# Small delta picking robot for hire

**Who and why**
- A rental firm hires out picking cells to packers and electronics assemblers for a few weeks at a time. The robots are shipped often, set up by strangers and driven into things.
- It wants a small four-axis delta robot: three arms carry a platform, and a fourth axis turns the tool. The controller cabinet exists.

**Work**
- Payload 0.5 kg, gripper included
- Workspace 280 mm across and 100 mm high
- 40 cycles a minute: 25 mm up, 200 across, 25 down, and back
- Half a turn of the tool in 0.2 s with 0.0004 kg m² on it; at least 270° each way
- Repeatability 0.05 mm
- Nothing drops when power fails
- An arm pushed against its end of travel at full torque takes no harm

**Fit**
- Bolts to a bench edge by four M8 studs, 109 x 344 mm apart
- Trays lie up to 115 mm below the bench top, and are picked over the full width
- Tool face: pilot 25 h8, four M3 and two 3 H8 holes on an 18 mm circle
- 200 V, through one 42-pin size 10 B socket
- At most 600 x 500 mm in plan and 500 mm above the bench, without the plug
- At most 25 kg with its mounting

**Surroundings and care**
- Indoors, dry, 5 to 40 °C, IP20 to IEC 60529
- Hangs level from a sling
- An arm motor is changed at the customer's site within an hour

**Business**
- 400 a year
- Build cost at most €7,000 without the cabinet
- The maker is a machine builder with a small machine shop. No single tool may cost over €8,000, and two fitters assemble with hand tools and an arbor press.

The designer's answer:

**What the cycle asks of an arm**

Forty cycles a minute leave 1.5 s. I allow 0.12 s for each 25 mm lift and 0.4 s for the 200 mm across, so two transfers take 1.28 s and the gripper keeps 0.22 s. The lift needs 4 x 0.025 / 0.12² = 6.9 m/s², the crossing 5 m/s² and 1 m/s. Payload, platform and half the rods come to about 0.9 kg, so the lift takes 0.9 x (9.8 + 6.9) = 15 N. If one 100 mm arm carried all of it, that would be 1.5 N m. Speeding up the motor's own rotor through the gearing adds about 1 N m. I want 4 N m continuous at each arm.

**Reach against the stand**

The arm pivots lie 110 mm from the centre and 63 below the top of the base. Links are 100 long, rods 270, and the rods end 38 from the platform's centre. At the lowest rim of a full 280 x 100 cylinder, the span from pivot to rod end is √(212² + 329²) = 391 mm, and link and rod stretch to only 370. A link of 122 would do it, but just below level its elbow lies 232 behind the centre, and the stand's back wall begins at 230. A rod of 292 instead would lift the arm 39° above level at the top rim and drive the elbow into the deck. So the model's workspace is 280 across over the upper 68 mm and narrows to 190 at the bottom. That misses the brief and stays open until the buyer has answered. Unless 190 will do, links of 122 are needed, with a longer wrist shaft, the lower end stops further down, and the stand's back wall and feet set further back, clear of the terminal box; how far has to be worked out.

**Where the arm motors go**

Motors on the pivots would save three couplers and twelve bearings. They would also hang motors, plugs and cables in the open underside, where a hired robot gets knocked. I put the drives on top of the base under a cover. Each turns a 52 mm crank, and a coupler through a slot in the deck turns a 52 mm lever on the link, so link and crank turn by the same angle.

The front couplers stand almost upright. A straight link would pass dead centre near 90° below level, and the arms travel from 24.5° above to 110.5° below. The front links are therefore bell cranks, with the lever 45° above the arm. The rear drive sits further out and lower, its coupler leans about 43°, and its link can be straight. At the upper stop a front lever stands 17.7° from its coupler, so 9 N m peak gives 9 / 0.052 / sin 17.7° = 570 N. Two F686 bearings in each eye carry 880 N static.

The motor gives 0.32 N m and turns at up to 6,000 rpm. A size 14 strain wave set of 30 to 1 limits the output to 4 N m rated and 9 peak; 1,000°/s at the arm is 5,000 rpm at the motor. A planetary gearbox costs less, but 5 arc minutes of play is 0.15 mm at the elbow, three times the repeatability. A crossed roller bearing carries the crank. Each arm motor has a brake.

For the end stops, a polyurethane sleeve on the back of the crank meets a rib or a keel on the drive housing. Peak torque presses it with about 280 N. The same housing serves all three drives, which helps the cost.

**Turning the tool without a motor on the platform**

A 50 W motor weighs about 270 g, over half the payload, and its cable would flex on every pick. So the wrist motor stays in the base and a 6 mm ball spline shaft runs down to the platform. It slides through a nut in a gimbal and ends in a universal joint. The two joints are in phase, so the flange turns as evenly as the gimbal. The farthest joint position is 392 mm from the gimbal; half the nut adds 15, and the shaft's top lies 418 from the joint. With the platform high and straight below, the shaft's top stands 166 above the base, which sets the dome's height.

The shaft occupies the gimbal's centre, so the motor drives from the side through 23 and 127 teeth of module 1. Half a turn in 0.2 s needs 314 rad/s². Load, wheel and rotor come to roughly 0.0013 kg m², so 0.41 N m. The motor gives 0.16 x 127 / 23 = 0.88 N m before losses.

**Play and stiffness**

Play anywhere in the arms shows at the tool. The ball joints are bought preloaded, and the bearing pairs in links, couplers, platform and universal joints are preloaded by spacers or picked shims. The pivot brackets are steel, because the coupler pulls 27 mm beside their middle and bends them.

The rods are 7075, forged in one piece, with both eyes reamed in one clamping so that all six have one length. As a 6 mm strut a rod buckles at π² x 71,700 x 63.6 / 270² = 617 N. With the rods square to the arm, peak torque puts 45 N on each; at the lowest rim, where arm and rod nearly line up, about 270 N. Two cross ties per pair stop the rods from spinning.

**Castings, cover and cost**

A base milled from solid would start as a block of about 37 kg. A die casting tool is far over €8,000. Sand casting in A356 suits 400 a year: an 8 mm deck with ribs, 42 mm deep side beams, and milled pads where something is seated. The stand is a second sand casting. Aluminium for both keeps the mass down. The tool limit also rules out an injection mould for a cover 400 mm wide, so the dome is vacuum formed ABS. The rear cover is bent sheet, and links, cranks and housings are milled from stock. Two further shaft openings in the deck stay unused.

**Cables**

The motor cables run on top of the base, clear of the wrist shaft, and none crosses a moving joint. Three clips hold the long ones. All eight enter a closed terminal box behind the socket through two glands. Power and encoder plugs differ in size and key. Four AA cells keep the encoder counts.

**Assembly and service**

Links with their brackets are built aside and screwed under the base; complete drives are dowelled on top and the couplers closed. Then come gimbal, wrist motor and gears, platform, rods, wiring, stand, lifting eyes and covers. To change an arm motor, the fitter lifts the covers, pulls two plugs and undoes four M5 screws; the motor comes out backwards with its wave generator. The rear motor has only 3 mm behind it in its well, so there the coupler and a cable clip come off and the whole drive is lifted out first. A 3 mm pin through the level crank into the housing masters the axis again.

For the sling, each beam has two M6 threads, and four eyes stay fitted in them. A single eye at the rim would hang the robot on its side, and strangers would hook onto it, so there is none. A sling with legs of about 1.5 m is shipped with the robot: they pass the dome's flank by about 8 mm, where short ones would lean on it. The model that follows has neither the sling, the cell's guard, the plates and covers for IP20 nor the longer links. The guard, plates and covers hold up its release, and so do the monitor of the arms until it is tested and the workspace until the buyer accepts 190 or the links are changed.

**Check against the brief**

- Payload 0.5 kg at 40 cycles a minute: to be tested; my torque figure holds for the middle of the workspace, and the rim has to be worked out.
- Workspace: missed; 280 across over 68 of the 100 mm, then narrowing to 190.
- Trays 115 below the bench: met only if the bench ends flush with the stand's feet and the gripper is at most 26 mm long. The tool face works from 64 to 132 below at full width, and 115 - 64 - 25 of lift leaves 26. A longer gripper needs a taller stand, so the buyer must give its length. The rear rods then pass the bench edge with only about 3 mm to spare.
- Half a turn in 0.2 s: to be tested. Range: met, 360° each way.
- Repeatability 0.05 mm: to be tested, but missed by parts gripped more than 32 mm from the tool's axis.
- Power failure: all arm motors have brakes; their hold is to be tested. The gripper isn't in the model and must grip without power.
- Push against a stop: missed, as joints or shaft may take harm before the stop does its work; the sleeves are to be tested. After a crash at full speed the reducer must be inspected.
- Bench studs, tool face, 200 V and socket: met, with M8 at 109 x 344, a 25 h8 pilot, four M3 and two 3 H8 on 18, and 42 pins in size 10 B.
- Size: met, about 515 x 431 mm in plan with the platform at its front rim, and 433 high.
- Mass: met, 20 kg.
- IP20: missed, as a 12.5 mm ball passes the deck's two unused 48 mm openings, the camera's cable slot, the open floor behind the rear drive and the arm slots. The first three need plates, the arm slots covers that move along.
- 5 to 40 °C: to be tested.
- Level lift: to be tested; the sling's legs must be set to suit the centre of mass.
- Motor change in an hour: to be tested.
- 400 a year: the processes are chosen for it; shop capacity is to be tested.
- Two fitters with hand tools and an arbor press: to be tried on a first robot.
- Build cost and tool prices: not costed; both must be worked out before release.

Some risks stay open. Only the controller keeps the ball joints within 35° and the raised shaft off the dome; the stops on single arms can't. On some mixes of those stops the platform would even lie in the bench, so I add a separate monitor to the cabinet; it reads the arms' encoders and cuts the drives as soon as the three arms together leave the workspace. Whether they halt before a ball joint or the shaft takes harm, at full torque too, is to be tested. The wrist gears leave about 0.09° of play at the tool, which is 0.05 mm at 32 mm from its axis. Parts gripped further out miss the repeatability, so the wheel must be split and sprung unless the buyer has none. The underside is open. It and the rods at the bench edge can crush fingers, so the cell needs a guard whose door switch stops the drives. That need is missed: how far the guard stands from the arms, how the trays pass it and how fast the drives stop have to be worked out with the cell's bench.

design.py (build123d, millimetres) builds the pieces and their assembly, and ends with product, the parts list, where each made piece names the folder of its shop programs. Its other words: bodies: what moves as one, the first standing still; joins: how the copies of a body hold; joints: a tree, each at 0 in the pose drawn; stops: copies that meet at the end of a range; loops: pins that close a linkage; couples: gears, screws, belts and cables; cables: drawn only; order: each copy with the way it comes from, and how far; show: about six seconds of the product at work; stands: false if it is held, hung or bolted down; mounted: what a wall, door or bench holds; part_of: the larger machine; yearly: how many are made in a year; spec: the ratings, loads, sizes and flows of such a product; drives: what moves each axis; tools: tool points with their payload. Part 1 of 4:

FILE: design.py
"""Four-axis delta picking robot on its stand: payload 0.5 kg, workspace 280 across."""

import functools
import math

from build123d import *

# Heights are measured from the top of the base, x runs to the rear, and the arms' centre is x = y = 0.

# Materials
AL, HARD_AL, SHEET_AL, CAST_AL, BRONZE, BRASS = "aluminium 6061-T6", "aluminium 7075-T6", "aluminium 5052-H32", "aluminium A356", "phosphor bronze", "brass C360"
STEEL, CASE_STEEL, MILD_STEEL, SHEET, STAINLESS = "steel C45", "case-hardening steel 16MnCr5", "mild steel S235", "steel DC01", "stainless steel 304"

# Linkage
ARM_ANGLES = (0, 120, 240)  # J1 at the rear, J2 and J3 at the front
ARM_SIDES = (-1, 1, -1)  # the side of each arm on which its coupler lies
PIVOT_R, PIVOT_Z = 110, -63
LINK_L, ROD_L, ROD_GAP, PLATFORM_R = 100, 270, 25, 38
LINK_RANGE = (-24.5, 110.5)  # degrees below level, from stop to stop; the workspace takes -23.6 to 109.9
CRANK_L, BELL_ANGLE = 52, 45  # crank and lever arm are equal; on the front links the arm stands 45 degrees above the link
DRIVE_H = 40  # drive axis above its foot
FRONT_DRIVE_R, WELL_PAD_Z = 115, -27
COUPLER_L = math.hypot(FRONT_DRIVE_R - PIVOT_R, DRIVE_H - PIVOT_Z)
REAR_DRIVE_R = PIVOT_R + math.sqrt(COUPLER_L**2 - (WELL_PAD_Z + DRIVE_H - PIVOT_Z) ** 2)
DRIVE_AXES = [(REAR_DRIVE_R, WELL_PAD_Z + DRIVE_H), (FRONT_DRIVE_R, DRIVE_H), (FRONT_DRIVE_R, DRIVE_H)]
PLATFORM_AT = Vector(-43, 8, -308)
# The workspace is 280 across and 100 high, from z = -292 to -392; below -360, where link and rod come to full stretch, its rim draws in to 190

# Outline of base and cover
RIM_X, RIM_R, RIM_W = 14, 200, 8
FRONT_X, FRONT_R = -166, 450

# Dome cover
COVER_WALL, COVER_GAP, COVER_SEAM, FRONT_DRAFT = 2.5, 2.6, 0.3, 3  # the gap is from the outside to the tabs, the seam above the base
SKIRT = [(-8, 13.8, 200.4, 190), (35, 15.3, 198.2, 188), (80, 20, 194.4, 186), (125, 29.5, 187.5, 183)]  # z, centre x, radius, rear face x
SKIRT_CORNER, SHOULDER_ROUND, VALLEY_ROUND = 30, 10, 7
SHOULDER_Y = (125, 210)
SHOULDER = [(-190, 88, 82, 60), (-150, 101, 97, 76), (-100, 111, 108, 86), (-40, 117, 111, 87), (30, 118, 110, 85), (90, 116, 107, 84), (140, 100, 93, 74), (200, 80, 76, 60)]  # x, z in the middle, z at each SHOULDER_Y
DOME = [(70, -140, 164, 127, -52), (100, -139, 162, 125.5, -52), (122, -136, 157, 121, -52), (141, -131, 146, 113, -51), (156, -123, 130, 102, -49), (168, -114, 110, 88, -46),
        (177, -102, 87, 73, -42), (183, -88, 64, 57, -37), (187, -70, 39, 40, -30), (189, -50, 15, 23, -23), (189.7, -30, -10, 8, -20)]  # z, front x, rear x, half width, x where it is widest
DOME_MARK_X, DOME_MARK_Z, DOME_MARK_D, DOME_MARK_LEAN = 22, 187.9, 20, 4
HOOD_X, HOOD_Y, HOOD_Z, HOOD_DRAFT, HOOD_ROUND = 215, 137, 67, 3, 6  # the square part over the rear drive
COVER_SCREW_ANGLES, COVER_SCREW_Z, COVER_SCREW_R, SKIRT_LEAN = (56.5, 115.5, -115.5, -56.5), 12, 199.45, 2.7
TAB_T, TAB_W, TAB_H, TAB_L, TAB_HOLE = 4, 12, 20, 27, 20  # tabs that take the cover's screws

# Rear cover
REAR_T, REAR_BEND, REAR_Y = 1.2, 1.2, 135.5
REAR_FRONT, REAR_KNEE, REAR_END = 216, 225, (312, 4)
REAR_TAB, REAR_TAB_Y, REAR_SCREWS = (224, 268), 159, (232, 257)
REAR_SLOPE = math.degrees(math.atan2(HOOD_Z - REAR_END[1], REAR_END[0] - REAR_KNEE))
REAR_STUD = (228, 46)  # earth stud inside the far wall

# Base
DRAFT, CAST_WALL, CAST_ROUND, BASE_STOCK = 2, 6.5, 3, 2
DECK_TOP, DECK_UNDER, PAD_UNDER, RIB_Z, RIB_W, RIB_BLEND = -4, -12, -13, -25, 6, 2
BEAM_H, BEAM_R, BEAM_FRONT, BEAM_END, BEAM_Y, BEAM_IN = 42, 222, 62, 311, 160, 143
BEAM_HOLE_Y, BEAM_HOLE_D = 152, 6.8
BEAM_SCREWS = [(73, 205), (178, BEAM_HOLE_Y), (298, BEAM_HOLE_Y)]
BEAM_SMALL_HOLES, BEAM_SMALL_D = [(93, 197), (163, BEAM_HOLE_Y), (279, BEAM_HOLE_Y)], 5
SLING_HOLES, SLING_TAP = BEAM_SMALL_HOLES[::2], 14  # M6 for a sling's eyes, on both sides of the centre of mass, so that the robot hangs level
BEAM_PIN_X, BEAM_PIN_D, BEAM_PIN_DEPTH = 204, 4, 8  # the 4 H8 pin location for direct mounting
WELL_X, WELL_Y, WELL_FLOOR, WELL_UNDER = (140, 221), 134, -34, -40
WELL_SLOT_X, WELL_SLOT = 141, (-23, 27)  # the rear link clears its front edge with the stop pressed in
LUG_X, LUG_Y, LUG_Z, LUG_HOLES = (241, 304), 106, (-30, -20), [(266, 113), (295, 113)]
ARM_SLOT_R, ARM_SLOT_T = {1: (95, 181), 2: (75, 181)}, (-9, 22)
SIDE_RIB_R, SIDE_RIB_T = (78, 184), -43
RIM_CHAMFER, RIM_RIB_R, RIM_RIB_W, RIM_RIB_Z, RIM_RIB_ANGLES = 4, 195.5, 8, -27, (74, 110.5)  # the rim is deeper from the beam to the side rib
SHAFT_HOLE_R, SHAFT_HOLE_D = 45, 48
POCKETS = [([(-152, -11), (-152, -80), (-130, -107), (-103, -107), (-76, -60), (-76, -11)], -54),
           ([(44, -76), (116, -138), (145, -118), (145, -32), (72, -32)], -48),
           ([(46, 84), (78, 140), (145, 132), (145, 32), (72, 32)], -66)]  # outline and depth
POCKET_CORNER, POCKET_EDGE = 12, 8
MOTOR_WINDOW_R, MOTOR_WINDOW_T, MOTOR_WINDOW_Z, MOTOR_WINDOW_ROUND = (98, 138), (8, 58), -44, 12  # the wrist motor's pocket is open toward the slot of the J3 arm
MIDDLE_RIB_X = -9  # clear of the wrist shaft at its greatest tilt
RIBS = [((MIDDLE_RIB_X, -72), (MIDDLE_RIB_X, 72)), ((MIDDLE_RIB_X, 70), (2, 94)), ((0, 94), (89, 187))]
CROSS_RIBS = [((36, -130), (64, -100)), ((58, -154), (93, -117)), ((MIDDLE_RIB_X, -11), (74, -11)), ((14, 108), (56, 80))]
PORT, PORT_SLOT = ((-142, 24), (-110, 62)), [(-103, 34), (-78, 34), (-63, 49), (-71, 57), (-103, 57)]  # camera opening and its cable slot
PORT_CLAMP = [(-90, 76), (-97, 88)]  # for the clamp of a camera's cable
PORT_PLATE, PORT_T = [(-156, 14), (-156, 63), (-132, 82), (-104, 82), (-104, 14)], 1.2
PORT_SCREWS = [(-149, 21), (-149, 58), (-128, 74), (-111, 74)]
EARTH_AT, BOND_AT, EARTH_BOSS_D, EARTH_Z = (280, 119), (250, 119), 12, -18  # two bare, milled bosses on the far lug: earth in, and on to the rear cover

# Stand; it is drawn from the mould along x
STAND_Z, STAND_PARTING, STAND_DRAFT, STAND_STOCK = -243, 231, 1, 1.5
FOOT_H, FOOT_X, FOOT_Y, FOOT_FACE_Y = 17, (196, 325), (134, 181), 162
FOOT_HOLES_X, FOOT_HOLE_Y, FOOT_HOLE_D = (205, 314), 172, 9
RAIL_Y, RAIL_X, RAIL_TAP, WING_R = (144, 159), (63, 310), 17, (205, 221)
CHEEK_FRONT = [(63, -61), (163, -153), (179, -174), (186, -212), (200, -230)]
CHEEK_REAR = [(322, -230), (295, -190), (269, -155), (260, -115), (258, -73)]
RAIL_END_Z, CHEEK_ROUND, FOOT_ROOT = -64, 5, 2.5
WINDOW, WINDOW_ROUND = [(102, -63), (146, -63), (146, -116)], 6
# z, x where the outer face turns in, outer y at the foot's rear end, inner y at the parting and at the foot's rear end
COLUMN = [(-73, 212, 117, 128, 131), (-112, 210, 110, 126, 129), (-155, 212, 118, 126, 130), (-192, 222, 137, 131, 135), (-234, 240, 155, 138, 144)]
WALL_X, WALL_BOW, WALL_T, WALL_Z = 220, 10, (16, 14), (-235, -69)

# Drive links, couplers and cranks; their z runs along the pivot, toward the coupler
LINK_T, LINK_W, HUB_D, HUB_Z, TIP_D, TIP_W, PIN_EYE_D, LINK_BLEND, CROTCH_R = 8, 10, 30, (-11, 10), 11, 12, 12, 10, 6
RECESS, HUB_LIP_D, SPACER_PLAY = 1, 21, 0.1  # the bearings of a hub lie against a lip between them
PIVOT_BEARING, SPINDLE_BEARING = (12, 24, 6, 15.8), (10, 19, 5, 12.9)  # 6901 and 6800: bore, outside, width, inner ring
PIN_BEARING, TRUNNION_BEARING = (6, 13, 5, 8.2, 15, 1.1), (4, 9, 4, 5.2, 10.3, 1)  # F686 and F684: the same, then the flange's diameter and width
PRELOAD = 0.1  # the rings of a pair are set off by that much: the pair's end play, and 0.02 more; spacers are faced to suit
BRACKET_Z, BRACKET_BOSS_D, BRACKET_STEM, BRACKET_TOP, BRACKET_EAR, BRACKET_SCREWS, BRACKET_DOWELS, BRACKET_BLEND = (-22, -12), 26, 20, 48, 10, 38, 12, 4.5
BRACKET_SCREW_D = 5  # two screws of class 10.9 at 7 kN each keep the steel bracket's foot shut to 23 N m; peak torque puts 17 on it
PIVOT_HEAD_D, PIVOT_HEAD_T, PIVOT_SHANK_D, PIVOT_LAND_D, PIVOT_WASHER_D, PIVOT_WASHER_T, PIVOT_TAP = 24, 1.5, 13, 15.5, 18, 2, 12
PIN_SHIM = (6.05, 8, 0.5)  # between the inner rings of a coupler's eye: it is picked to set their preload, and takes the screw's force
PIN_Z, COUPLER_W, COUPLER_EYE_D, COUPLER_BOW = (5, 5 + 2 * PIN_BEARING[2] + PIN_SHIM[2]), 9, 16, 4
COUPLER_Z = (PIN_Z[0] + PIN_BEARING[5], PIN_Z[1] - PIN_BEARING[5] + PRELOAD)  # two bearings in each eye, 880 N static, for 560 N at peak torque
PIN_COLLAR_D, PIN_TAP, PIN_WASHER_D, PIN_WASHER_T = 7.8, 7, 8, 1
CRANK_HUB_D, CRANK_PILOT, CRANK_DOWEL_AT, CRANK_SINK = 32, (8, 3), (11.5, 30), (6, 3.2)
MASTER_D, MASTER_DEPTH = 3, 5  # a pin through the level crank into the housing masters the axis
PLAY, PUSH, PRESS, DRAW_UP = 0.03, 0.01, 0.03, 0.3  # off a shaft that slides in, off a g6 journal or pilot, on a shaft that is pressed in, and left for a screw to draw up
SEAT_GRIP, DOWEL_GRIP, FORK_PRESS = 0.01, 0.02, 0.015  # off an N7 bearing seat, off the hole that keeps a dowel, and on a ground shaft end in its fork
DOWEL_SLIP_D = 4.05  # reamed in the drives' feet and the gimbal's seat, so that both dowels of a wide pair enter

# End stops: a sleeve on the back of each crank meets a rib above the drive's barrel, or a keel below it, 4 degrees before any metal meets
STOP_R, STOP_SLEEVE, STOP_WASHER = 35, (5.8, 14, 10), (3.2, 9, 0.8)  # the sleeve bears 280 N at peak torque, and gives 1 mm
STOP_SHANK_D, STOP_COLLAR_D, STOP_SEAT_D, STOP_LOBE_D, STOP_RIB_TOP = 8, 11, 6, 16, 37
STOP_Z = (-8.5, -8.5 - STOP_SLEEVE[2])
STOP_RIB_W, STOP_KEEL_W = [2 * STOP_R * math.cos(math.radians(BELL_ANGLE - end)) - STOP_SLEEVE[1] for end in LINK_RANGE]

# Arm drive: strain wave set of size 14 on a crossed roller bearing, in grease
# The lip seal, the cap's O-ring, the motor's own shaft seal, and sealant under the motor and on the grease plug's thread keep the grease in; the sealant isn't drawn
RATIO = 30
OUTPUT_BEARING, OUTPUT_HEAD_D, SEAL, ROLLER_PITCH, ROLLER_D = (25, 41, 8), 30, (30, 37, 4), 32.7, 3
SPLINE_D, SPLINE_W, SPLINE_PCD, SPLINE_HOLE, TOOTH_D = 50, 6, 44, 3.5, 35.56
CUP_L, CUP_WALL, CUP_BOSS_D, CUP_BOSS_T, CUP_BORE, CUP_PCD = 18.5, 0.4, 23, 3, 11, 17
GENERATOR_HUB_D, GENERATOR_L, GENERATOR_SCREW_Z = 14.6, 10, 8
CLAMP_D, CLAMP_LAND_D, CLAMP_T, CLAMP_THREAD, CLAMP_PITCH, CLAMP_RUN_OUT, CLAMP_HOLES, CLAMP_HOLE_D = 35, 31, 2.5, 24, 0.5, 1.2, 30, 2  # the ring nut on the bearing's inner ring
CUP_WASHER_T, CUP_WASHER_BORE, CUP_ROOM, CRANK_TAP, CUP_TAP = 1.5, 8, 1, 5, 7.5
CAP_Z, HOUSING_Z, BEARING_Z = -4.5, -9, -12
CUP_Z = BEARING_Z - OUTPUT_BEARING[2] - CLAMP_T - CUP_ROOM
SPLINE_Z = CUP_Z - CUP_L
MOTOR_Z = SPLINE_Z - 13
CAP_GAP = 0.2  # under the cap's rim: twice the bearing's tolerance in width, so the cap's spigot always clamps the split ring
CAP_PCD, CAP_SCREWS, CAP_SINK, CAP_LIP_D, CAP_RING, CAP_GROOVE, CAP_GROOVE_Z = 47, 8, (5, 2.6), 34, (39, 1), (39.4, 1.3), -10.3
HOUSING_D, HOUSING_BORE, HOUSING_FLANGE_T, HOUSING_CORNER, HOUSING_LEAD_IN = 54, 38, 8, 4, 0.5
GREASE_Z, GREASE_ANGLE, CLIP_X, CLIP_TAP = -29, 30, -18, 9.5  # the grease port in the barrel, and an M4 for a cable clip in the flange
GREASE_PLUG = dict(d=8, pitch=1, length=8, taper=16, key=4, socket=4, proud=1)  # DIN 906 M8 x 1: its taper binds in the port before its tip passes the wall
DRIVE_FOOT_W, DRIVE_FOOT_T, DRIVE_FOOT_Z, NECK_BLEND, FOOT_BLEND = 77, 8, -24, 5.5, 1.6  # the foot stands back from the rear arm's rod
DRIVE_SCREW_X, DRIVE_SCREW_Z, DRIVE_DOWEL_Z = 34, (-28, -36), -50

# Servo motors: square, lengths of flange, body and cap, pilot, bolt circle, screw, shaft with its shoulder and length, brake length
ARM_MOTOR = dict(square=60, flange=6, body=44, cap=26, pilot=50, pcd=70, screw=5, shaft=8, shoulder=3, reach=25, brake=12)
WRIST_MOTOR = dict(square=40, flange=5, body=30, cap=21, pilot=30, pcd=46, screw=4, shaft=8, shoulder=3, reach=25, brake=0)
PILOT_H, MOTOR_FLAT, END_WALL, ROTOR_SHARE = 2.5, 0.5, 7, 0.45
ENCODER_FOOT, ENCODER_LOBE, ENCODER_STEP, ENCODER_SCREWS = 6, (45, 26), 6, (52, 33)  # an arm motor's cap: its screwed foot, the width between its lobes and their height, how far they stop short
POWER_SOCKET_D, ENCODER_SOCKET_D = 10, 12  # sizes and keys differ, so that neither plug fits the other's socket
SOCKET_H, PLUG_WALL, PLUG_H, PLUG_L, PLUG_OUT_D, PLUG_OUT_Z = 4, 2, 14, 15, 9, 8

# Rods and their joints
BALL_D, BALL_RING_D, STUD_NECK_D, STUD_SEAT, STUD_THREAD_L = 8, 10, 3.8, (7, 1.5), 5.5  # no spring takes up play, so each ball is preloaded in its liner
ROD_D, NECK_D, NECK_L, ROD_BLEND, EYE_D, EYE_W, EYE_FACE_D, EYE_STOCK = 6, 5, 20, 4, 13, 3.6, 18, 1
TIE_AT, SWELL_D, SWELL_L, SWELL_FLATS = 48, 8, (6, 18), 7  # the swelling's length at its top and at its foot
TIE_W, TIE_WAIST, TIE_T, TIE_SLEEVE_D, TIE_SLEEVE_BORE, TIE_SLEEVE_L = 7, 5, 1.2, 3.5, 2.1, SWELL_FLATS + 0.2

# Platform and wrist
PLATFORM_D, PLATFORM_BOSS_D, PLATFORM_T, PLATFORM_TOP, PLATFORM_LIP_D, LUG_BLEND = 45, 39, 8, 8, 16.5, 3.2
FLANGE_D, FLANGE_Z, FLANGE_T, FLANGE_PCD, FLANGE_TAP, FLANGE_DOWEL = 25, -15, 10, 18, 6.5, 3.5  # tool flange 25 h8, four M3 5 deep, two 3 H8 3 deep
SPINDLE_SHOULDER_D, SPINDLE_NECK_D, SPINDLE_PITCH, NUT_D, NUT_H, NUT_HOLES, NUT_HOLE_D = 12.6, 8.5, 0.75, 20, 4.5, 15, 2
MARK_W, MARK_DEPTH, MARK_L = 1, 0.3, 4  # J4 is at zero when the ticks on flange and platform meet
SHAFT_D, SHAFT_L, SHAFT_END_D, SHAFT_GROOVE = 6, 418, 5, 0.8  # the length is from the lower joint's centre; it fills the nut with all arms at full stretch
CIRCLIP = dict(groove=11.5, slot=1.1, t=1, width=1.8, lug=3.3, lug_w=3.4, gap=3.3, hole=1.7)  # DIN 471, 12 x 1: two locate the spline nut in its holder
SPLINE_NUT_D, SPLINE_NUT_L, KEY, KEY_DEPTH, KEYWAY_DEPTH = 12, 30, (8, 2, 2), 1.2, 1  # key DIN 6885 A

# Both universal joints turn on flanged ball bearings. A shoulder screw clamps each inner ring on a shim, which is picked to preload the pair
TRUNNION = dict(shoulder=6, thread=3.5, head=6, height=1.5, key=2)
SHIM, TRUNNION_PILOT, TRUNNION_LEAD_IN, TRUNNION_SINK_D = (4.05, 6, 0.5), 2.2, 0.2, 11
TRUNNION_SEAT = SHIM[2] + TRUNNION_BEARING[2] - TRUNNION_BEARING[5]  # from the face that carries the screw to the face under the bearing's flange
JOINT_Z = 40  # the lower joint above the rod ends
CROSS_W, CROSS_ARM = 7, 14
FORK_W, FORK_GAP, FORK_SLOT, FORK_BRIDGE, FORK_L, FORK_NECK_D, FORK_PIN_Z, FORK_BLEND = 12, CROSS_ARM + 2 * SHIM[2], 12, 3, 24, 10, 19.5, 2.1
FORK_PIN = dict(d=2, length=10, wall=0.4, chamfer=0.45, slot=0.24)  # ISO 8752. Each fork is pressed on and pinned: the fit alone carries 9 N m without play, the pin 7, for 2.7 at most
FORK_EARS = CROSS_ARM + 2 * TRUNNION_SEAT
GIMBAL_AT = Vector(-SHAFT_HOLE_R, 0, 14)
INNER_D, INNER_END_D, INNER_H, INNER_FLAT = 25, 22, 12, 12
RING_D, RING_END_D, RING_BORE, RING_H, RING_FLAT, GIMBAL_BAND = 38, 34, 27, 14, 18.5, 6  # holder and ring taper beside a band, to clear as they tilt
OUTER_BORE, OUTER_COLLAR = 40, (54, 2)
THIN_BEARING, THIN_BALL = (50, 65, 7), 3.75
SEAT_D, SEAT_H, SEAT_FLANGE_D, SEAT_FLANGE_T, SEAT_PCD, SEAT_LIP_D, SEAT_LOW, SEAT_TAP = 70, 26, 88, 11, 80, 61, 3, 9

# Wrist gears, in a closed case with 15 g of lithium grease NLGI 2; lid, motor and screw heads lie on flange sealant
MODULE, WHEEL_TEETH, PINION_TEETH, BACKLASH = 1, 127, 23, 0.05  # the motor's 0.16 N m gives 0.81 at the flange, after the mesh and 0.05 of drag in the bearings
GEAR_GAP, GEAR_ANGLE = MODULE * (WHEEL_TEETH + PINION_TEETH) / 2, 215
WHEEL_HUB, WHEEL_W, WHEEL_WEB, WHEEL_COLLAR, WHEEL_BORE, WHEEL_PILOT, WHEEL_PCD, WHEEL_TAP, WHEEL_HOLES = 4, 5, 4.5, (50, 12.5), 37, 1.5, 45, 7.5, (86, 24)
PINION_W, PINION_HUB_D, PINION_L, PINION_SCREW = 7, 16, 22, 9
CASE_D, CASE_LOBE_D, CASE_ROOM_D, CASE_UNDER, CASE_FLOOR, CASE_TOP, CASE_SINK, CASE_TAP = 144, 54, 131, 23, 28, 37, (7.5, 4.5), 9
LID_T, LID_GAP, LID_PCD, LID_LOBE_SCREW = 1.5, 0.5, 137.5, 21  # the gap round the wheel's collar is the seal
WRIST_MOTOR_AT = Vector(GIMBAL_AT.X + GEAR_GAP * math.cos(math.radians(GEAR_ANGLE)), GEAR_GAP * math.sin(math.radians(GEAR_ANGLE)), SEAT_FLANGE_T)
WRIST_SCREW_ANGLE = 135

# Lifting eyes, in the side beams
EYE_BOLT = dict(outer=25, inner=15, collar=13, seat=4, height=28, thread=8)

# Connector plate, socket, terminal box and battery holder
PLATE_T, PLATE_X, PLATE_Y, PLATE_FLANGE, PLATE_DROP = 4, 310, (10, 130), (256, 104), -102
SOCKET_AT, SOCKET_FLANGE, SOCKET_BODY, SOCKET_HOLES, SOCKET_CUT, SOCKET_BACK = (64, -74), (93, 43, 4), (73, 43, 29), (83, 32), (62, 35), 10  # heavy-duty connector, size 10 B
BOX_W, BOX_DEPTH, BOX_Z, BOX_CORNER, BOX_TAP = 94, 50, (-97, -46), 3, 11
BOX_ROOM_W, BOX_WALL, BOX_ROOF, BOX_ROOM_CORNER = 74, 3, 9, 8.5
GLAND = dict(thread=25, pitch=1.5, length=9, flats=30, hexagon=7.2, nut=19, height=30, pcd=11.6)
GLAND_X, GLAND_GAP = 274, 40
POWER_D, SIGNAL_D, LEAD_D = 6, 5, 3
GLAND_HOLES = [LEAD_D, SIGNAL_D, POWER_D, SIGNAL_D, POWER_D]
BATTERY_AT, BATTERY_BOX, BATTERY_WALL, BATTERY_SCREWS = (182, -94), (56, 66, 12), 2, 64
CELL_D, CELL_L, CELL_BAY, CELL_PITCH = 14.3, 50.3, (14.8, 50.5), 15.5  # AA cells; the bay takes the largest of IEC 60086
FRONT_CLIP = dict(at=(8, -68, DECK_TOP), turn=-90, d=12, width=10, t=1.2, reach=14, screw=4, hole=4.4)  # P-clip for the wrist motor's two cables
REAR_CLIP = dict(at=(212, -51, WELL_FLOOR), turn=90, d=15, width=12, t=1.4, reach=15.5, screw=5, hole=5.3)  # and for these with the two of J3
FAR_CLIP = dict(FRONT_CLIP, at=(REAR_DRIVE_R + CLIP_X, FRONT_CLIP["reach"] - MOTOR_Z - HOUSING_FLANGE_T / 2, DRIVE_AXES[0][1] + ARM_MOTOR["square"] / 2))  # for those of J2, on the rear drive
CLIP_BEND, CLIP_GAP = 1, 0.2
LOOP_X, LOOP_BEND = 288, 11.5  # the rear cover's earth lead is 200 long and lies in a loop: the cover lifts 150 and turns over before its nut is undone
TERMINAL = dict(ring=8.5, t=0.8, neck=7.8, barrel=4.9, sleeve=10.5)

# Screws: head diameter, head height, key, clearance hole, pitch
SCREWS = {2: (3.8, 2, 1.5, 2.2, 0.4), 2.5: (4.5, 2.5, 2, 2.9, 0.45), 3: (5.5, 3, 2.5, 3.4, 0.5), 4: (7, 4, 3, 4.5, 0.7), 5: (8.5, 5, 4, 5.5, 0.8), 6: (10, 6, 5, 6.6, 1), 8: (13, 8, 6, 9, 1.25)}
BUTTON_HEADS = {3: (5.7, 1.65, 2), 4: (7.6, 2.2, 2.5)}  # diameter, height, key
NUTS, NYLON_COLLAR = {2: (4, 1.6), 4: (7, 3.2), 8: (13, 6.8)}, (3.8, 0.6)
WASHERS, LOCK_WASHER = {4: (4.3, 9, 0.8), 5: (5.3, 10, 1), 6: (6.4, 12, 1.6), 8: (8.4, 16, 1.6)}, (4.1, 7.6, 0.9)
LEAD_IN = 0.3
UP, DOWN = (Align.CENTER, Align.CENTER, Align.MIN), (Align.CENTER, Align.CENTER, Align.MAX)


def polar(r, angle, x=0):
    return x + r * math.cos(math.radians(angle)), r * math.sin(math.radians(angle))


def both_sides(points):
    return [(x, side * y) for x, y in points for side in (1, -1)]


def arm_point(k, r, t):
    """Where a point lies in plan, r out along arm k and t beside it, toward its coupler."""
    p = Vector(r, ARM_SIDES[k] * t).rotate(Axis.Z, ARM_ANGLES[k])
    return p.X, p.Y


def arm_box(k, r, t):
    return [arm_point(k, r[i], t[j]) for i, j in ((0, 0), (1, 0), (1, 1), (0, 1))]


def box(a, b):
    return [(a[0], a[1]), (b[0], a[1]), (b[0], b[1]), (a[0], b[1])]


def outline(points, radius=0):
    """A polygon, drawn anticlockwise, with rounded corners."""
    area = sum(a[0] * b[1] - a[1] * b[0] for a, b in zip(points, [*points[1:], points[0]]))
    with BuildSketch(mode=Mode.PRIVATE) as shape:
        Polygon(*(points if area > 0 else points[::-1]), align=None)
        if radius:
            fillet(shape.vertices(), radius)
    return shape.sketch


def half_section(*corners):
    """What is revolved about z: corners (diameter, z), or (diameter, z, chamfer)."""
    points = []
    for k, (d, z, *edge) in enumerate(corners):
        here = Vector(d / 2, z)
        neighbours = [Vector(other[0] / 2, other[1]) for other in (corners[k - 1], corners[(k + 1) % len(corners)])]
        points += [here + (other - here).normalized() * edge[0] for other in neighbours] if edge else [here]
    return Plane.XZ * outline([(p.X, p.Y) for p in points])


def tube(bore_d, d, z0, z1, edge=LEAD_IN):
    return half_section((bore_d, z0), (d, z0, edge), (d, z1, edge), (bore_d, z1))


def two_seats(d, width, top, bottom, lip_d):
    """The cut for two bearings, one flush with the top and one recessed in the bottom, with a lip between them."""
    upper, lower = top - width, bottom + RECESS + width
    return half_section((0, top), (d + 2 * LEAD_IN, top), (d, top - LEAD_IN), (d, upper), (lip_d, upper), (lip_d, lower), (d, lower), (d, bottom + LEAD_IN), (d + 2 * LEAD_IN, bottom), (0, bottom))


def bore(d, places, depth, z=0, way=-1):
    """Upright holes from height z, to be subtracted."""
    return [Solid.make_cylinder(d / 2, depth, Plane((x, y, z), z_dir=(0, 0, way))) for x, y in places]


def cross_bore(d, start, way, depth):
    return Solid.make_cylinder(d / 2, depth, Plane(start, z_dir=way))


def mouth(d, start, way, size=LEAD_IN):
    """The lead-in of a bore, to be subtracted."""
    return Solid.make_cone(d / 2 + size, d / 2, size, Plane(start, z_dir=way))


def fit_bore(d, places, depth, z=0, way=-1):
    """Upright reamed holes from height z, each with its lead-in."""
    return bore(d, places, depth, z, way) + [mouth(d, (x, y, z), (0, 0, way)) for x, y in places]


def belt_outline(large, small, length):
    """Two circles, the small one on x, joined by their tangents."""
    lean = math.degrees(math.acos((large - small) / 2 / length))
    hub, eye = polar(large / 2, lean), polar(small / 2, lean, length)
    with BuildSketch(mode=Mode.PRIVATE) as plan:
        with BuildLine():
            Line(hub, eye)
            ThreePointArc(eye, (length + small / 2, 0), (eye[0], -eye[1]))
            Line((eye[0], -eye[1]), (hub[0], -hub[1]))
            ThreePointArc((hub[0], -hub[1]), (-large / 2, 0), hub)
        make_face()
    return plan.sketch


def circle_of(pcd, count, start=0):
    return [polar(pcd / 2, start + 360 * k / count) for k in range(count)]


# Covers


def egg(z, front, rear, half, widest):
    """A level section of the dome: two half ellipses that meet where it is widest."""
    points = [(widest + (rear - widest if c > 0 else widest - front) * c, half * s, z) for c, s in circle_of(2, 24)]
    return Wire([Edge.make_spline(points, periodic=True, parameters=list(range(25)))])


@functools.cache
def cover_form(wall=0, past=0):
    """The cover's outside, or with a wall its inside, which runs past the open rear end."""
    skirt, shoulder, dome = [], [], []
    for z, x, r, rear in SKIRT:
        with BuildSketch(Plane.XY.offset(z), mode=Mode.PRIVATE) as section:
            with Locations((x, 0)):
                Circle(r - wall)
            split(bisect_by=Plane.YZ.offset(rear - wall), keep=Keep.BOTTOM)
            fillet(section.vertices(), SKIRT_CORNER - wall)
        skirt.append(section.sketch.face())
    near, far = SHOULDER_Y
    for x, middle, inner, outer in SHOULDER:
        with BuildSketch(Plane.YZ.offset(x), mode=Mode.PRIVATE) as section:
            with BuildLine():
                Spline((-far, outer - wall), (-near, inner - wall), (0, middle - wall), (near, inner - wall), (far, outer - wall))
                Polyline((far, outer - wall), (far, -20), (-far, -20), (-far, outer - wall))
            make_face()
        shoulder.append(section.sketch.face())
    for k, (z, front, rear, half, widest) in enumerate(DOME):
        below, above = DOME[max(k - 1, 0)], DOME[min(k + 1, len(DOME) - 1)]
        lean = math.atan2(below[3] - above[3], above[0] - below[0])
        side = wall * math.cos(lean)
        dome.append(egg(z - wall * math.sin(lean), front + side, rear - side, half - side, widest))
    low, lean = SKIRT[0][0], math.tan(math.radians(FRONT_DRAFT))
    with BuildPart(mode=Mode.PRIVATE) as form:
        loft(skirt)
        loft(shoulder, mode=Mode.INTERSECT)
        with Locations((FRONT_X + FRONT_R, 0, -20)):  # the flattened front
            Cone(FRONT_R - wall + 20 * lean, FRONT_R - wall - 140 * lean, 160, align=UP, mode=Mode.INTERSECT)
        fillet(form.faces().sort_by(lambda face: face.center().Z)[-1].edges(), SHOULDER_ROUND - wall)
        add(Solid.make_loft(dome))
        fillet(form.edges(Select.NEW), VALLEY_ROUND + wall)
        with BuildSketch(Plane.YZ.offset(PIVOT_R)) as hood:
            with Locations((0, low)):
                Trapezoid(2 * (HOOD_Y - wall - low * math.tan(math.radians(HOOD_DRAFT))), HOOD_Z - low - wall, 90 - HOOD_DRAFT, align=(Align.CENTER, Align.MIN))
            fillet(hood.vertices().group_by(Axis.Y)[-1], HOOD_ROUND - wall)
        extrude(amount=HOOD_X + past - PIVOT_R)
        fillet(form.edges(Select.NEW).filter_by(lambda edge: edge.center().Z > 0), HOOD_ROUND - 1 + wall)
        with Locations(Pos(DOME_MARK_X, 0, DOME_MARK_Z - wall) * Rot(0, DOME_MARK_LEAN, 0)):  # the round flat on the crown
            Cylinder(DOME_MARK_D / 2 + wall / 4, 3, align=UP, mode=Mode.SUBTRACT)
    return form.part


def cover_screw_places():
    """Each cover screw's seat on the skirt; z points out of the cover."""
    return [Pos(RIM_X, 0) * Rot(0, 0, angle) * Pos(COVER_SCREW_R + 0.2 * math.cos(math.radians(angle)), 0, COVER_SCREW_Z) * Rot(0, 90 - SKIRT_LEAN, 0) for angle in COVER_SCREW_ANGLES]


def make_dome_cover():
    with BuildPart() as cover:
        add(cover_form())
        add(cover_form(COVER_WALL, 20), mode=Mode.SUBTRACT)
        split(bisect_by=Plane.XY.offset(COVER_SEAM))
        with Locations(*cover_screw_places()):
            Cylinder(SCREWS[4][3] / 2, 4 * COVER_WALL, mode=Mode.SUBTRACT)
    return cover.part


def make_cover_tab():
    """Its foot lies on z = 0 and runs along -x; the upright's outer face passes through the origin's upright at the screw."""
    lean = math.tan(math.radians(SKIRT_LEAN))
    x = lambda z: (COVER_SCREW_Z - z) * lean
    with BuildPart() as tab:
        with BuildSketch(Plane.XZ) as side:
            add(outline([(-TAB_L, 0), (x(0), 0), (x(TAB_H), TAB_H), (x(TAB_H) - TAB_T, TAB_H - TAB_T * lean), (x(TAB_T) - TAB_T, TAB_T), (-TAB_L, TAB_T)]))
            fillet(side.vertices().sort_by_distance((x(0), 0))[0], 2 * TAB_T)
            fillet(side.vertices().sort_by_distance((x(TAB_T) - TAB_T, TAB_T))[0], TAB_T)
        extrude(amount=TAB_W / 2, both=True)
        add(bore(SCREWS[4][3], [(-TAB_HOLE, 0)], TAB_T, way=1), mode=Mode.SUBTRACT)
        with Locations(Pos(COVER_GAP, 0, COVER_SCREW_Z) * Rot(0, 90 - SKIRT_LEAN, 0)):
            Cylinder(2, 6 * TAB_T, mode=Mode.SUBTRACT)  # M4
    return tab.part


def tab_places():
    return [Pos(RIM_X, 0) * Rot(0, 0, angle) * Pos(COVER_SCREW_R + 0.2 * math.cos(math.radians(angle)) - COVER_GAP, 0) for angle in COVER_SCREW_ANGLES]


def rear_cover_side():
    """The flat of one side wall of the rear cover, as (x, z), and the ends of its bend along the slope, on the slope's outer face."""
    slope, out = math.radians(REAR_SLOPE), REAR_BEND + REAR_T
    along, inward = Vector(math.cos(slope), -math.sin(slope)), Vector(-math.sin(slope), -math.cos(slope))
    top, end = Vector(REAR_KNEE, HOOD_Z) + along * 2 * out, Vector(*REAR_END)
    a, b = top + inward * out, end + inward * out
    corner = a - along * 1.5
    ledge = HOOD_Z - REAR_T - 0.3
    points = [(REAR_FRONT, out), (b.X - 2, out), (b.X, b.Y), (a.X, a.Y), (corner.X, corner.Y), (corner.X - 1, ledge), (REAR_FRONT, ledge)]
    return points, top, end


def make_rear_cover():
    out, slope = REAR_BEND + REAR_T, math.radians(REAR_SLOPE)
    points, top, end = rear_cover_side()
    knee = Vector(REAR_KNEE, HOOD_Z)
    inner_knee = knee + Vector(-math.tan(slope / 2), -1) * REAR_T
    inner_top = top + Vector(-math.sin(slope), -math.cos(slope)) * REAR_T
    with BuildPart() as cover:
        with BuildSketch(Plane((top.X, 0, top.Y), x_dir=(0, 1, 0), z_dir=(math.cos(slope), 0, -math.sin(slope)))):  # the slope with its two bends
            with Locations((0, -out)):
                RectangleRounded(2 * REAR_Y, 2 * out + 0.02, out)
                RectangleRounded(2 * (REAR_Y - REAR_T), 2 * REAR_BEND + 0.02, REAR_BEND, mode=Mode.SUBTRACT)
                Rectangle(3 * REAR_Y, 2 * out, align=(Align.CENTER, Align.MAX), mode=Mode.SUBTRACT)
        extrude(amount=(end - top).length)
        with BuildSketch(Plane.XZ) as strip:  # the level strip that meets the dome cover
            add(outline([(REAR_FRONT, HOOD_Z), (knee.X, knee.Y), (top.X, top.Y), (inner_top.X, inner_top.Y), (inner_knee.X, inner_knee.Y), (REAR_FRONT, HOOD_Z - REAR_T)]))
            fillet(strip.vertices().sort_by_distance(knee)[0], out)
            fillet(strip.vertices().sort_by_distance(inner_knee)[0], REAR_BEND)
        extrude(amount=REAR_Y - out - 0.5, both=True)
        for side in (1, -1):
            with BuildSketch(Plane.XZ.offset(side * (REAR_Y - REAR_T / 2))):
                add(outline(points))
            extrude(amount=REAR_T / 2, both=True)
            with BuildSketch(Plane.YZ.offset(REAR_TAB[0])):  # the tab that lies on the beam
                with Locations((side * (REAR_Y + REAR_BEND), out)):
                    Circle(out)
                    Circle(REAR_BEND, mode=Mode.SUBTRACT)
                add(outline(box((side * (REAR_Y - REAR_T), 0), (side * (REAR_Y + REAR_BEND), out))), mode=Mode.INTERSECT)
                add(outline(box((side * (REAR_Y + REAR_BEND), 0), (side * REAR_TAB_Y, REAR_T))))
            extrude(amount=REAR_TAB[1] - REAR_TAB[0])
        add(bore(SCREWS[4][3], both_sides([(x, BEAM_HOLE_Y) for x in REAR_SCREWS]), REAR_T, way=1), mode=Mode.SUBTRACT)
        add(cross_bore(4, (REAR_STUD[0], REAR_Y, REAR_STUD[1]), (0, -1, 0), REAR_T), mode=Mode.SUBTRACT)
    return cover.part


# Castings


def deck_outline(inset=0):
    with BuildSketch(mode=Mode.PRIVATE) as deck:
        with Locations((RIM_X, 0)):
            Circle(RIM_R - inset)
        with Locations((FRONT_X + FRONT_R, 0)):
            Circle(FRONT_R - inset, mode=Mode.INTERSECT)
    return deck.sketch


def beam_outline(front, radii, ys, end):
    """One side beam in plan: it follows the rim, then runs straight to the rear."""
    meet = lambda r, y: (RIM_X + math.sqrt(r * r - y * y), y)
    at = lambda r, x: (x, math.sqrt(r * r - (x - RIM_X) ** 2))
    with BuildSketch(mode=Mode.PRIVATE) as beam:
        with BuildLine():
            Polyline(meet(radii[0], ys[0]), (end, ys[0]), (end, ys[1]), meet(radii[1], ys[1]))
            RadiusArc(meet(radii[1], ys[1]), at(radii[1], front), -radii[1])
            Line(at(radii[1], front), at(radii[0], front))
            RadiusArc(at(radii[0], front), meet(radii[0], ys[0]), radii[0])
        make_face()
        fillet(beam.vertices().sort_by_distance(at(radii[1], front))[0], 6)
    return beam.sketch


def drafted(shape, z0, z1, angle=DRAFT, edge=0):
    """The shape on height z0, narrowing toward z1 by the draft angle; edge rounds the far rim."""
    with BuildPart(mode=Mode.PRIVATE) as lump:
        extrude(shape, abs(z1 - z0), dir=(0, 0, 1))
        draft(lump.faces().filter_by(lambda face: abs(face.normal_at().Z) < 0.5), Plane.XY, angle)
        if edge:
            fillet(lump.edges().group_by(Axis.Z)[-1], edge)
    return Pos(0, 0, z0) * (lump.part if z1 > z0 else lump.part.mirror(Plane.XY))


def rib(a, b):
    """A rib under the deck from a to b, blended into a strip of the deck."""
    with BuildSketch(mode=Mode.PRIVATE) as plan:
        SlotCenterPoint(((a[0] + b[0]) / 2, (a[1] + b[1]) / 2), b, RIB_W)
    with BuildPart(mode=Mode.PRIVATE) as bar:
        extrude(Plane.XY.offset(DECK_UNDER) * offset(plan.sketch, RIB_BLEND + 0.3, mode=Mode.PRIVATE), 2, dir=(0, 0, 1))
        add(drafted(plan.sketch, DECK_UNDER + 1, RIB_Z, 1.5, edge=1.5))
        fillet(bar.edges(Select.NEW), RIB_BLEND)
    return bar.part


def disc(at, d):
    return Pos(*at) * Sketch([Face(Wire.make_circle(d / 2))])


def drive_holes(k, zs):
    return [arm_point(k, DRIVE_AXES[k][0] + side * DRIVE_SCREW_X, t) for side in (1, -1) for t in zs]


def drive_pad(k):
    r = DRIVE_AXES[k][0]
    return arm_box(k, (r - DRIVE_FOOT_W / 2, r + DRIVE_FOOT_W / 2), (DRIVE_FOOT_Z, MOTOR_Z - 1))


def bracket_pad(k):
    return arm_box(k, (PIVOT_R - BRACKET_TOP / 2 - 0.5, PIVOT_R + BRACKET_TOP / 2 + 0.5), (BRACKET_Z[1] + 0.5, BRACKET_Z[0] - 2))


def seat_holes(turn=0, x=0):
    """The screws and the dowels of the gimbal's seat."""
    return [[(x + a, b) for a, b in circle_of(SEAT_PCD, count, turn + start)] for count, start in ((4, 45), (2, 90))]


def clip_screw(clip):
    x, y = polar(clip["reach"], clip["turn"], clip["at"][0])
    return x, clip["at"][1] + y


def base_holes():
    """Where the base is tapped or reamed, by what is fastened there."""
    spot = lambda place: (place.position.X, place.position.Y)
    return {"front drives": drive_holes(1, DRIVE_SCREW_Z) + drive_holes(2, DRIVE_SCREW_Z), "rear drive": drive_holes(0, DRIVE_SCREW_Z),
            "front dowels": drive_holes(1, [DRIVE_DOWEL_Z]) + drive_holes(2, [DRIVE_DOWEL_Z]), "rear dowels": drive_holes(0, [DRIVE_DOWEL_Z]),
            "pivots": [arm_point(k, PIVOT_R + side * BRACKET_SCREWS / 2, sum(BRACKET_Z) / 2) for k in range(3) for side in (1, -1)],
            "pivot dowels": [arm_point(k, PIVOT_R + side * BRACKET_DOWELS / 2, sum(BRACKET_Z) / 2) for k in range(3) for side in (1, -1)],
            "seat": seat_holes(GEAR_ANGLE, GIMBAL_AT.X)[0], "seat dowels": seat_holes(GEAR_ANGLE, GIMBAL_AT.X)[1],
            "tabs": [spot(place * Pos(-TAB_HOLE, 0)) for place in tab_places()],
            "rear cover": both_sides([(x, BEAM_HOLE_Y) for x in REAR_SCREWS]),
            "front clip": [clip_screw(FRONT_CLIP)], "rear clip": [clip_screw(REAR_CLIP)],
            "battery": [(BATTERY_AT[0] + side * BATTERY_SCREWS / 2, BATTERY_AT[1]) for side in (1, -1)]}


def pocket_rooms(wall, stock=0):
    plans = [(outline([(min(x, WELL_X[0]), y) for x, y in points], POCKET_CORNER), depth) for points, depth in POCKETS]
    return [drafted(offset(plan, -wall, mode=Mode.PRIVATE), stock + 1, depth + wall, edge=POCKET_EDGE + 1 - wall) for plan, depth in plans]


def motor_window():
    """What the core leaves open between the wrist motor's pocket and the slot of the J3 arm."""
    return drafted(outline(arm_box(2, MOTOR_WINDOW_R, MOTOR_WINDOW_T)), DECK_TOP + 1, MOTOR_WINDOW_Z, 1, MOTOR_WINDOW_ROUND)


@functools.cache
def base_casting(stock=0):
    """The base before drilling, and without the wrist motor's window; stock lies on the faces that are milled."""
    beam = drafted(beam_outline(BEAM_FRONT, (RIM_R - 2, BEAM_R), (BEAM_IN, BEAM_Y), BEAM_END), stock, -BEAM_H - stock, 1)
    with BuildSketch(mode=Mode.PRIVATE) as band:
        SlotArc(Pos(RIM_X, 0) * Edge.make_circle(RIM_RIB_R, Plane.XY, *RIM_RIB_ANGLES), RIM_RIB_W)
    skirt = drafted(band.sketch, DECK_TOP - 1, RIM_RIB_Z, 1.5, edge=1.5)
    ribs = [*RIBS[1:], (arm_point(1, SIDE_RIB_R[0], SIDE_RIB_T), arm_point(1, SIDE_RIB_R[1], SIDE_RIB_T))]
    ribs += [((a[0], -a[1]), (b[0], -b[1])) for a, b in ribs] + [RIBS[0], *CROSS_RIBS]
    pads = [outline(drive_pad(k), 3) for k in (1, 2)] + [outline(bracket_pad(k), 2) for k in range(3)] + [disc((GIMBAL_AT.X, 0), SEAT_FLANGE_D + 3)]
    pads += [place * outline(box((-TAB_L - 1, -TAB_W / 2 - 2), (0, TAB_W / 2 + 2)), 3) for place in tab_places()]
    openings = [outline(points, 5) for points in [arm_box(k, ARM_SLOT_R[k], ARM_SLOT_T) for k in (1, 2)] + [box(*PORT), PORT_SLOT]]
    openings += [disc(at, SHAFT_HOLE_D) for at in circle_of(2 * SHAFT_HOLE_R, 3, 60)]
    with BuildPart(mode=Mode.PRIVATE) as hollow:  # the hollow top, less the pads that stand in it
        with BuildSketch(mode=Mode.PRIVATE) as inside:
            add(deck_outline(RIM_W) & outline(box((-RIM_R, -BEAM_R), (WELL_X[0] + 6, BEAM_R))))
            fillet(inside.vertices(), RIM_W)
        add(drafted(inside.sketch, stock + 1, DECK_TOP, edge=RIB_BLEND))
        for pad in pads:
            add(drafted(pad, DECK_TOP - 1, stock + 2), mode=Mode.SUBTRACT)
    with BuildPart(mode=Mode.PRIVATE) as base:
        add(drafted(deck_outline() & outline(box((-RIM_R, -BEAM_R), (WELL_X[0] + 30, BEAM_R))), stock, DECK_UNDER, 1))
        chamfer(base.edges().group_by(Axis.Z)[0].filter_by(GeomType.LINE, reverse=True), RIM_CHAMFER)
        add(drafted(deck_outline(1) & outline(box((BEAM_FRONT + 6, -BEAM_R), (WELL_X[0] + 30, BEAM_R))), DECK_TOP, DECK_UNDER, 1))  # no chamfer along the beams
        for points, depth in POCKETS:
            add(drafted(outline(points, POCKET_CORNER), DECK_TOP, depth, edge=POCKET_EDGE))
            fillet(base.edges(Select.NEW), CAST_ROUND)
        add(drafted(outline(box((WELL_X[0] - 5, -BEAM_Y + 2), (WELL_X[1], BEAM_Y - 2))), stock, WELL_UNDER, 1))
        add([beam, beam.mirror(Plane.XZ)])
        add([skirt, skirt.mirror(Plane.XZ)])
        for a, b in ribs:
            add(rib(a, b))
        for side in (1, -1):  # lugs for the connector plate
            add(drafted(outline(box((LUG_X[0], side * LUG_Y), (LUG_X[1], side * BEAM_HOLE_Y)), 4), LUG_Z[1], LUG_Z[0] - stock))
        for at in (EARTH_AT, BOND_AT):
            add(drafted(disc(at, EARTH_BOSS_D), LUG_Z[1] - 1, EARTH_Z + stock))
        for points in [bracket_pad(k) for k in range(3)]:
            add(drafted(outline(points, 2) & deck_outline(1), DECK_TOP - 1, PAD_UNDER - stock))
        add(hollow.part, mode=Mode.SUBTRACT)
        add(drafted(outline(box((WELL_X[0], -WELL_Y), (WELL_X[1] + 12, WELL_Y)), 8), stock + 1, WELL_FLOOR, 1, CAST_ROUND), mode=Mode.SUBTRACT)
        add(drafted(outline(arm_box(0, (WELL_X[0] - 4, REAR_DRIVE_R + DRIVE_FOOT_W / 2), (DRIVE_FOOT_Z, MOTOR_Z - 1)), 3), WELL_FLOOR - 1, WELL_PAD_Z + stock))  # the rear drive's pad runs into the well's wall
        add(pocket_rooms(CAST_WALL, stock), mode=Mode.SUBTRACT)
        for shape in openings:
            add(drafted(shape, PAD_UNDER - stock - 1, stock + 1, 1), mode=Mode.SUBTRACT)
        add(drafted(outline(arm_box(0, (WELL_SLOT_X, WELL_X[1] + 20), WELL_SLOT), 5), WELL_UNDER - 1, WELL_PAD_Z + stock + 1, 1), mode=Mode.SUBTRACT)
    return base.part

def make_base():
    holes = base_holes()
    with BuildPart() as base:
        add(base_casting())
        add(motor_window(), mode=Mode.SUBTRACT)
        add(bore(BEAM_HOLE_D, both_sides(BEAM_SCREWS), BEAM_H) + bore(BEAM_SMALL_D, both_sides(BEAM_SMALL_HOLES), BEAM_H), mode=Mode.SUBTRACT)
        add(bore(6, both_sides(SLING_HOLES), SLING_TAP), mode=Mode.SUBTRACT)  # M6
        add(fit_bore(BEAM_PIN_D, [(BEAM_PIN_X, -BEAM_HOLE_Y)], BEAM_PIN_DEPTH, -BEAM_H, 1), mode=Mode.SUBTRACT)
        add(bore(4, holes["front drives"] + holes["tabs"], -PAD_UNDER) + bore(4, holes["seat"], SEAT_TAP), mode=Mode.SUBTRACT)  # M4
        add(bore(BRACKET_SCREW_D, holes["pivots"], -PAD_UNDER), mode=Mode.SUBTRACT)  # M5
        add(bore(4, holes["rear drive"], WELL_PAD_Z - WELL_UNDER, WELL_PAD_Z) + bore(4, both_sides(LUG_HOLES), LUG_Z[1] - LUG_Z[0], LUG_Z[1]), mode=Mode.SUBTRACT)  # M4
        add(bore(4, [EARTH_AT, BOND_AT], EARTH_Z - LUG_Z[0], EARTH_Z) + bore(4, holes["front clip"], -DECK_UNDER), mode=Mode.SUBTRACT)  # M4
        add(bore(5, holes["rear clip"], 6, WELL_FLOOR), mode=Mode.SUBTRACT)  # M5
        add(bore(4, holes["rear cover"], 12), mode=Mode.SUBTRACT)  # M4
        add(fit_bore(4 - DOWEL_GRIP, holes["front dowels"] + holes["seat dowels"], 7) + fit_bore(4 - DOWEL_GRIP, holes["rear dowels"], WELL_PAD_Z - WELL_UNDER, WELL_PAD_Z), mode=Mode.SUBTRACT)
        add(fit_bore(3, holes["pivot dowels"], -PAD_UNDER, PAD_UNDER, 1), mode=Mode.SUBTRACT)  # 3 H7
        add(bore(3, PORT_SCREWS + PORT_CLAMP, -DECK_UNDER) + bore(3, holes["battery"], 6, WELL_FLOOR), mode=Mode.SUBTRACT)  # M3
    return base.part


def rise(x, angle=STAND_DRAFT):
    """How far the stand's draft has set a face back at x."""
    return abs(x - STAND_PARTING) * math.tan(math.radians(angle))


def drawn_bar(xs, ys, zs, angle=STAND_DRAFT):
    """A bar along x that is fullest at the stand's parting."""
    sections = [Plane.YZ.offset(x) * outline(box((ys[0] + rise(x, angle), zs[0] + rise(x, angle)), (ys[1] - rise(x, angle), zs[1] - rise(x, angle)))) for x in (xs[0], STAND_PARTING, xs[1])]
    return loft(sections, ruled=True, mode=Mode.PRIVATE)


def cheek_plan():
    """The plate of one cheek from above: the wing follows the base's rim, the rail runs straight to the rear."""
    end = FOOT_X[1] + 5
    with BuildSketch(mode=Mode.PRIVATE) as plan:
        add(beam_outline(RAIL_X[0] - 1, WING_R, (RAIL_Y[0] - 1, RAIL_Y[1]), end))
        add(outline([(PIVOT_R, RAIL_Y[0] + rise(PIVOT_R)), (STAND_PARTING, RAIL_Y[0]), (end, RAIL_Y[0] + rise(end)), (end, 0), (PIVOT_R, 0)]), mode=Mode.SUBTRACT)
        add(outline([(STAND_PARTING, RAIL_Y[1]), (end, RAIL_Y[1] - rise(end)), (end, RAIL_Y[1])]), mode=Mode.SUBTRACT)
    return plan.sketch


@functools.cache
def stand_casting(window=True):
    """Two cheeks on feet, and the back wall between them, with stock on the rails and the feet."""
    end, top = FOOT_X[1] + 2, -BEAM_H + STAND_STOCK + rise(RAIL_X[0])
    ribs = [Plane.XY.offset(z) * outline([(CHEEK_FRONT[1][0], RAIL_Y[0] + 3), (STAND_PARTING, middle), (end, rear), (end, RAIL_Y[1] - 3), (CHEEK_FRONT[1][0], RAIL_Y[1] - 3)]) for z, _, _, middle, rear in COLUMN]
    scoops = [Plane.XY.offset(z) * outline([(turn - 5, RAIL_Y[1] + 2), (end + 5, rear), (end + 5, RAIL_Y[1] + 2)]) for z, turn, rear, _, _ in COLUMN]
    with BuildPart(mode=Mode.PRIVATE) as cheek:
        extrude(Plane.XY.offset(STAND_Z) * cheek_plan(), -STAND_Z, dir=(0, 0, 1))
        loft(ribs)
        with BuildSketch(Plane.XZ) as side:
            with BuildLine():
                Polyline(CHEEK_REAR[-1], (RAIL_X[1], RAIL_END_Z), (RAIL_X[1], top - rise(RAIL_X[1])), (STAND_PARTING, top), (RAIL_X[0], top - rise(RAIL_X[0])), *CHEEK_FRONT, CHEEK_REAR[0])
                Spline(*CHEEK_REAR)
            make_face()
            fillet(side.vertices().filter_by(lambda corner: CHEEK_REAR[0][1] + 1 < corner.Y < -BEAM_H), CHEEK_ROUND)
            if window:
                add(outline(WINDOW, WINDOW_ROUND), mode=Mode.SUBTRACT)
        extrude(amount=-2 * BEAM_R, mode=Mode.INTERSECT)
        loft(scoops, mode=Mode.SUBTRACT)
        add(drawn_bar(FOOT_X, FOOT_Y, (STAND_Z - STAND_STOCK - rise(FOOT_X[1]), STAND_Z + FOOT_H + STAND_STOCK + rise(FOOT_X[1]))))
        fillet(cheek.edges(Select.NEW).filter_by(lambda edge: edge.length > FOOT_H + 3 and edge.center().Y > RAIL_Y[0]), FOOT_ROOT)
    with BuildPart(mode=Mode.PRIVATE) as stand:
        with BuildSketch(Plane.XY.offset(STAND_Z)):
            with BuildLine():
                front = ThreePointArc((WALL_X, -RAIL_Y[0] - 2), (WALL_X + WALL_BOW, 0), (WALL_X, RAIL_Y[0] + 2))
                rear = ThreePointArc((WALL_X + WALL_T[0], -RAIL_Y[0] - 2), (WALL_X + WALL_BOW + WALL_T[1], 0), (WALL_X + WALL_T[0], RAIL_Y[0] + 2))
                Line(front @ 0, rear @ 0)
                Line(front @ 1, rear @ 1)
            make_face()
        extrude(amount=-STAND_Z)
        add(drawn_bar((WALL_X - 5, WALL_X + 28), (-BEAM_Y, BEAM_Y), WALL_Z, 3), mode=Mode.INTERSECT)
        add([cheek.part, cheek.part.mirror(Plane.XZ)])
        fillet(stand.edges(Select.NEW).sort_by(SortBy.LENGTH)[-4:], CAST_ROUND)
    return stand.part


def make_stand():
    with BuildPart() as stand:
        add(stand_casting())
        split(bisect_by=Plane.XY.offset(-BEAM_H), keep=Keep.BOTTOM)
        split(bisect_by=Plane.XY.offset(STAND_Z), keep=Keep.TOP)
        for side in (1, -1):  # the faces for the nuts
            extrude(Plane.XY.offset(STAND_Z + FOOT_H) * outline(box((FOOT_X[0] - 1, side * FOOT_FACE_Y), (FOOT_X[1] + 1, side * (FOOT_Y[1] + 1)))), 5, dir=(0, 0, 1), mode=Mode.SUBTRACT)
        add(bore(6, both_sides(BEAM_SCREWS), RAIL_TAP, -BEAM_H), mode=Mode.SUBTRACT)  # M6
        add(bore(FOOT_HOLE_D, both_sides([(x, FOOT_HOLE_Y) for x in FOOT_HOLES_X]), FOOT_H, STAND_Z, 1), mode=Mode.SUBTRACT)
    return stand.part


# Sheet pieces under the base


def make_port_plate():
    with BuildPart() as plate:
        extrude(outline(PORT_PLATE, 4), PORT_T)
        add(bore(SCREWS[3][3], PORT_SCREWS, PORT_T, way=1), mode=Mode.SUBTRACT)
    return plate.part


def socket_screws():
    return [(SOCKET_AT[0] + a * SOCKET_HOLES[0] / 2, SOCKET_AT[1] + b * SOCKET_HOLES[1] / 2) for a in (1, -1) for b in (1, -1)]


def make_connector_plate():
    top, inner = LUG_Z[0], PLATE_X - PLATE_T
    with BuildPart() as plate:
        with BuildSketch(Plane.XZ.offset(-PLATE_Y[1])) as side:
            add(outline([(PLATE_FLANGE[0], top), (PLATE_X, top), (PLATE_X, PLATE_DROP), (inner, PLATE_DROP), (inner, top - PLATE_T), (PLATE_FLANGE[0], top - PLATE_T)]))
            fillet(side.vertices().sort_by_distance((PLATE_X, top))[0], 2 * PLATE_T)
            fillet(side.vertices().sort_by_distance((inner, top - PLATE_T))[0], PLATE_T)
        extrude(amount=PLATE_Y[1] - PLATE_FLANGE[1])
        with BuildSketch(Plane.YZ.offset(inner)):
            add(outline(box((PLATE_Y[0], PLATE_DROP), (PLATE_Y[1], top - 4 * PLATE_T))))
        extrude(amount=PLATE_T)
        with BuildSketch(Plane.YZ.offset(inner)):
            with Locations(SOCKET_AT):
                RectangleRounded(*SOCKET_CUT, 2)
            with Locations(*socket_screws()):
                Circle(SCREWS[4][3] / 2)
        extrude(amount=PLATE_T, mode=Mode.SUBTRACT)
        add(bore(SCREWS[4][3], LUG_HOLES, PLATE_T, top), mode=Mode.SUBTRACT)
    return plate.part


def gland_spots():
    return [(GLAND_X, SOCKET_AT[0] + side * GLAND_GAP / 2) for side in (1, -1)]


def box_outlines():
    """The terminal box and its room from the socket's side, as (y, z)."""
    y, (low, top) = SOCKET_AT[0], BOX_Z
    return outline(box((y - BOX_W / 2, low), (y + BOX_W / 2, top)), BOX_CORNER), outline(box((y - BOX_ROOM_W / 2, low + BOX_WALL), (y + BOX_ROOM_W / 2, top - BOX_ROOF)), BOX_ROOM_CORNER)


def make_terminal_box():
    """It closes the back of the socket, and the socket's screws hold it."""
    rim, (outside, room) = PLATE_X - PLATE_T, box_outlines()
    with BuildPart() as shell:
        extrude(Plane.YZ.offset(rim) * outside, BOX_DEPTH, dir=(-1, 0, 0))
        extrude(Plane.YZ.offset(rim) * room, BOX_DEPTH - BOX_WALL, dir=(-1, 0, 0), mode=Mode.SUBTRACT)
        add([cross_bore(4, (rim, y, z), (-1, 0, 0), BOX_TAP) for y, z in socket_screws()], mode=Mode.SUBTRACT)  # M4
        add(bore(GLAND["thread"], gland_spots(), BOX_ROOF + BOX_ROOM_CORNER, BOX_Z[1]), mode=Mode.SUBTRACT)  # M25 x 1.5
    return shell.part


# Arm drive; z runs along its axis toward the crank, y is up


def nose_outline():
    """The barrel in front of the foot, with the rib and the keel that stop the crank."""
    with BuildSketch(mode=Mode.PRIVATE) as plan:
        Circle(HOUSING_D / 2)
        Rectangle(STOP_RIB_W, STOP_RIB_TOP, align=(Align.CENTER, Align.MIN))
        Rectangle(STOP_KEEL_W, DRIVE_H, align=(Align.CENTER, Align.MAX))
        fillet(plan.vertices().filter_by(lambda corner: 1 < abs(corner.Y) < HOUSING_D / 2), NECK_BLEND)
    return plan.sketch
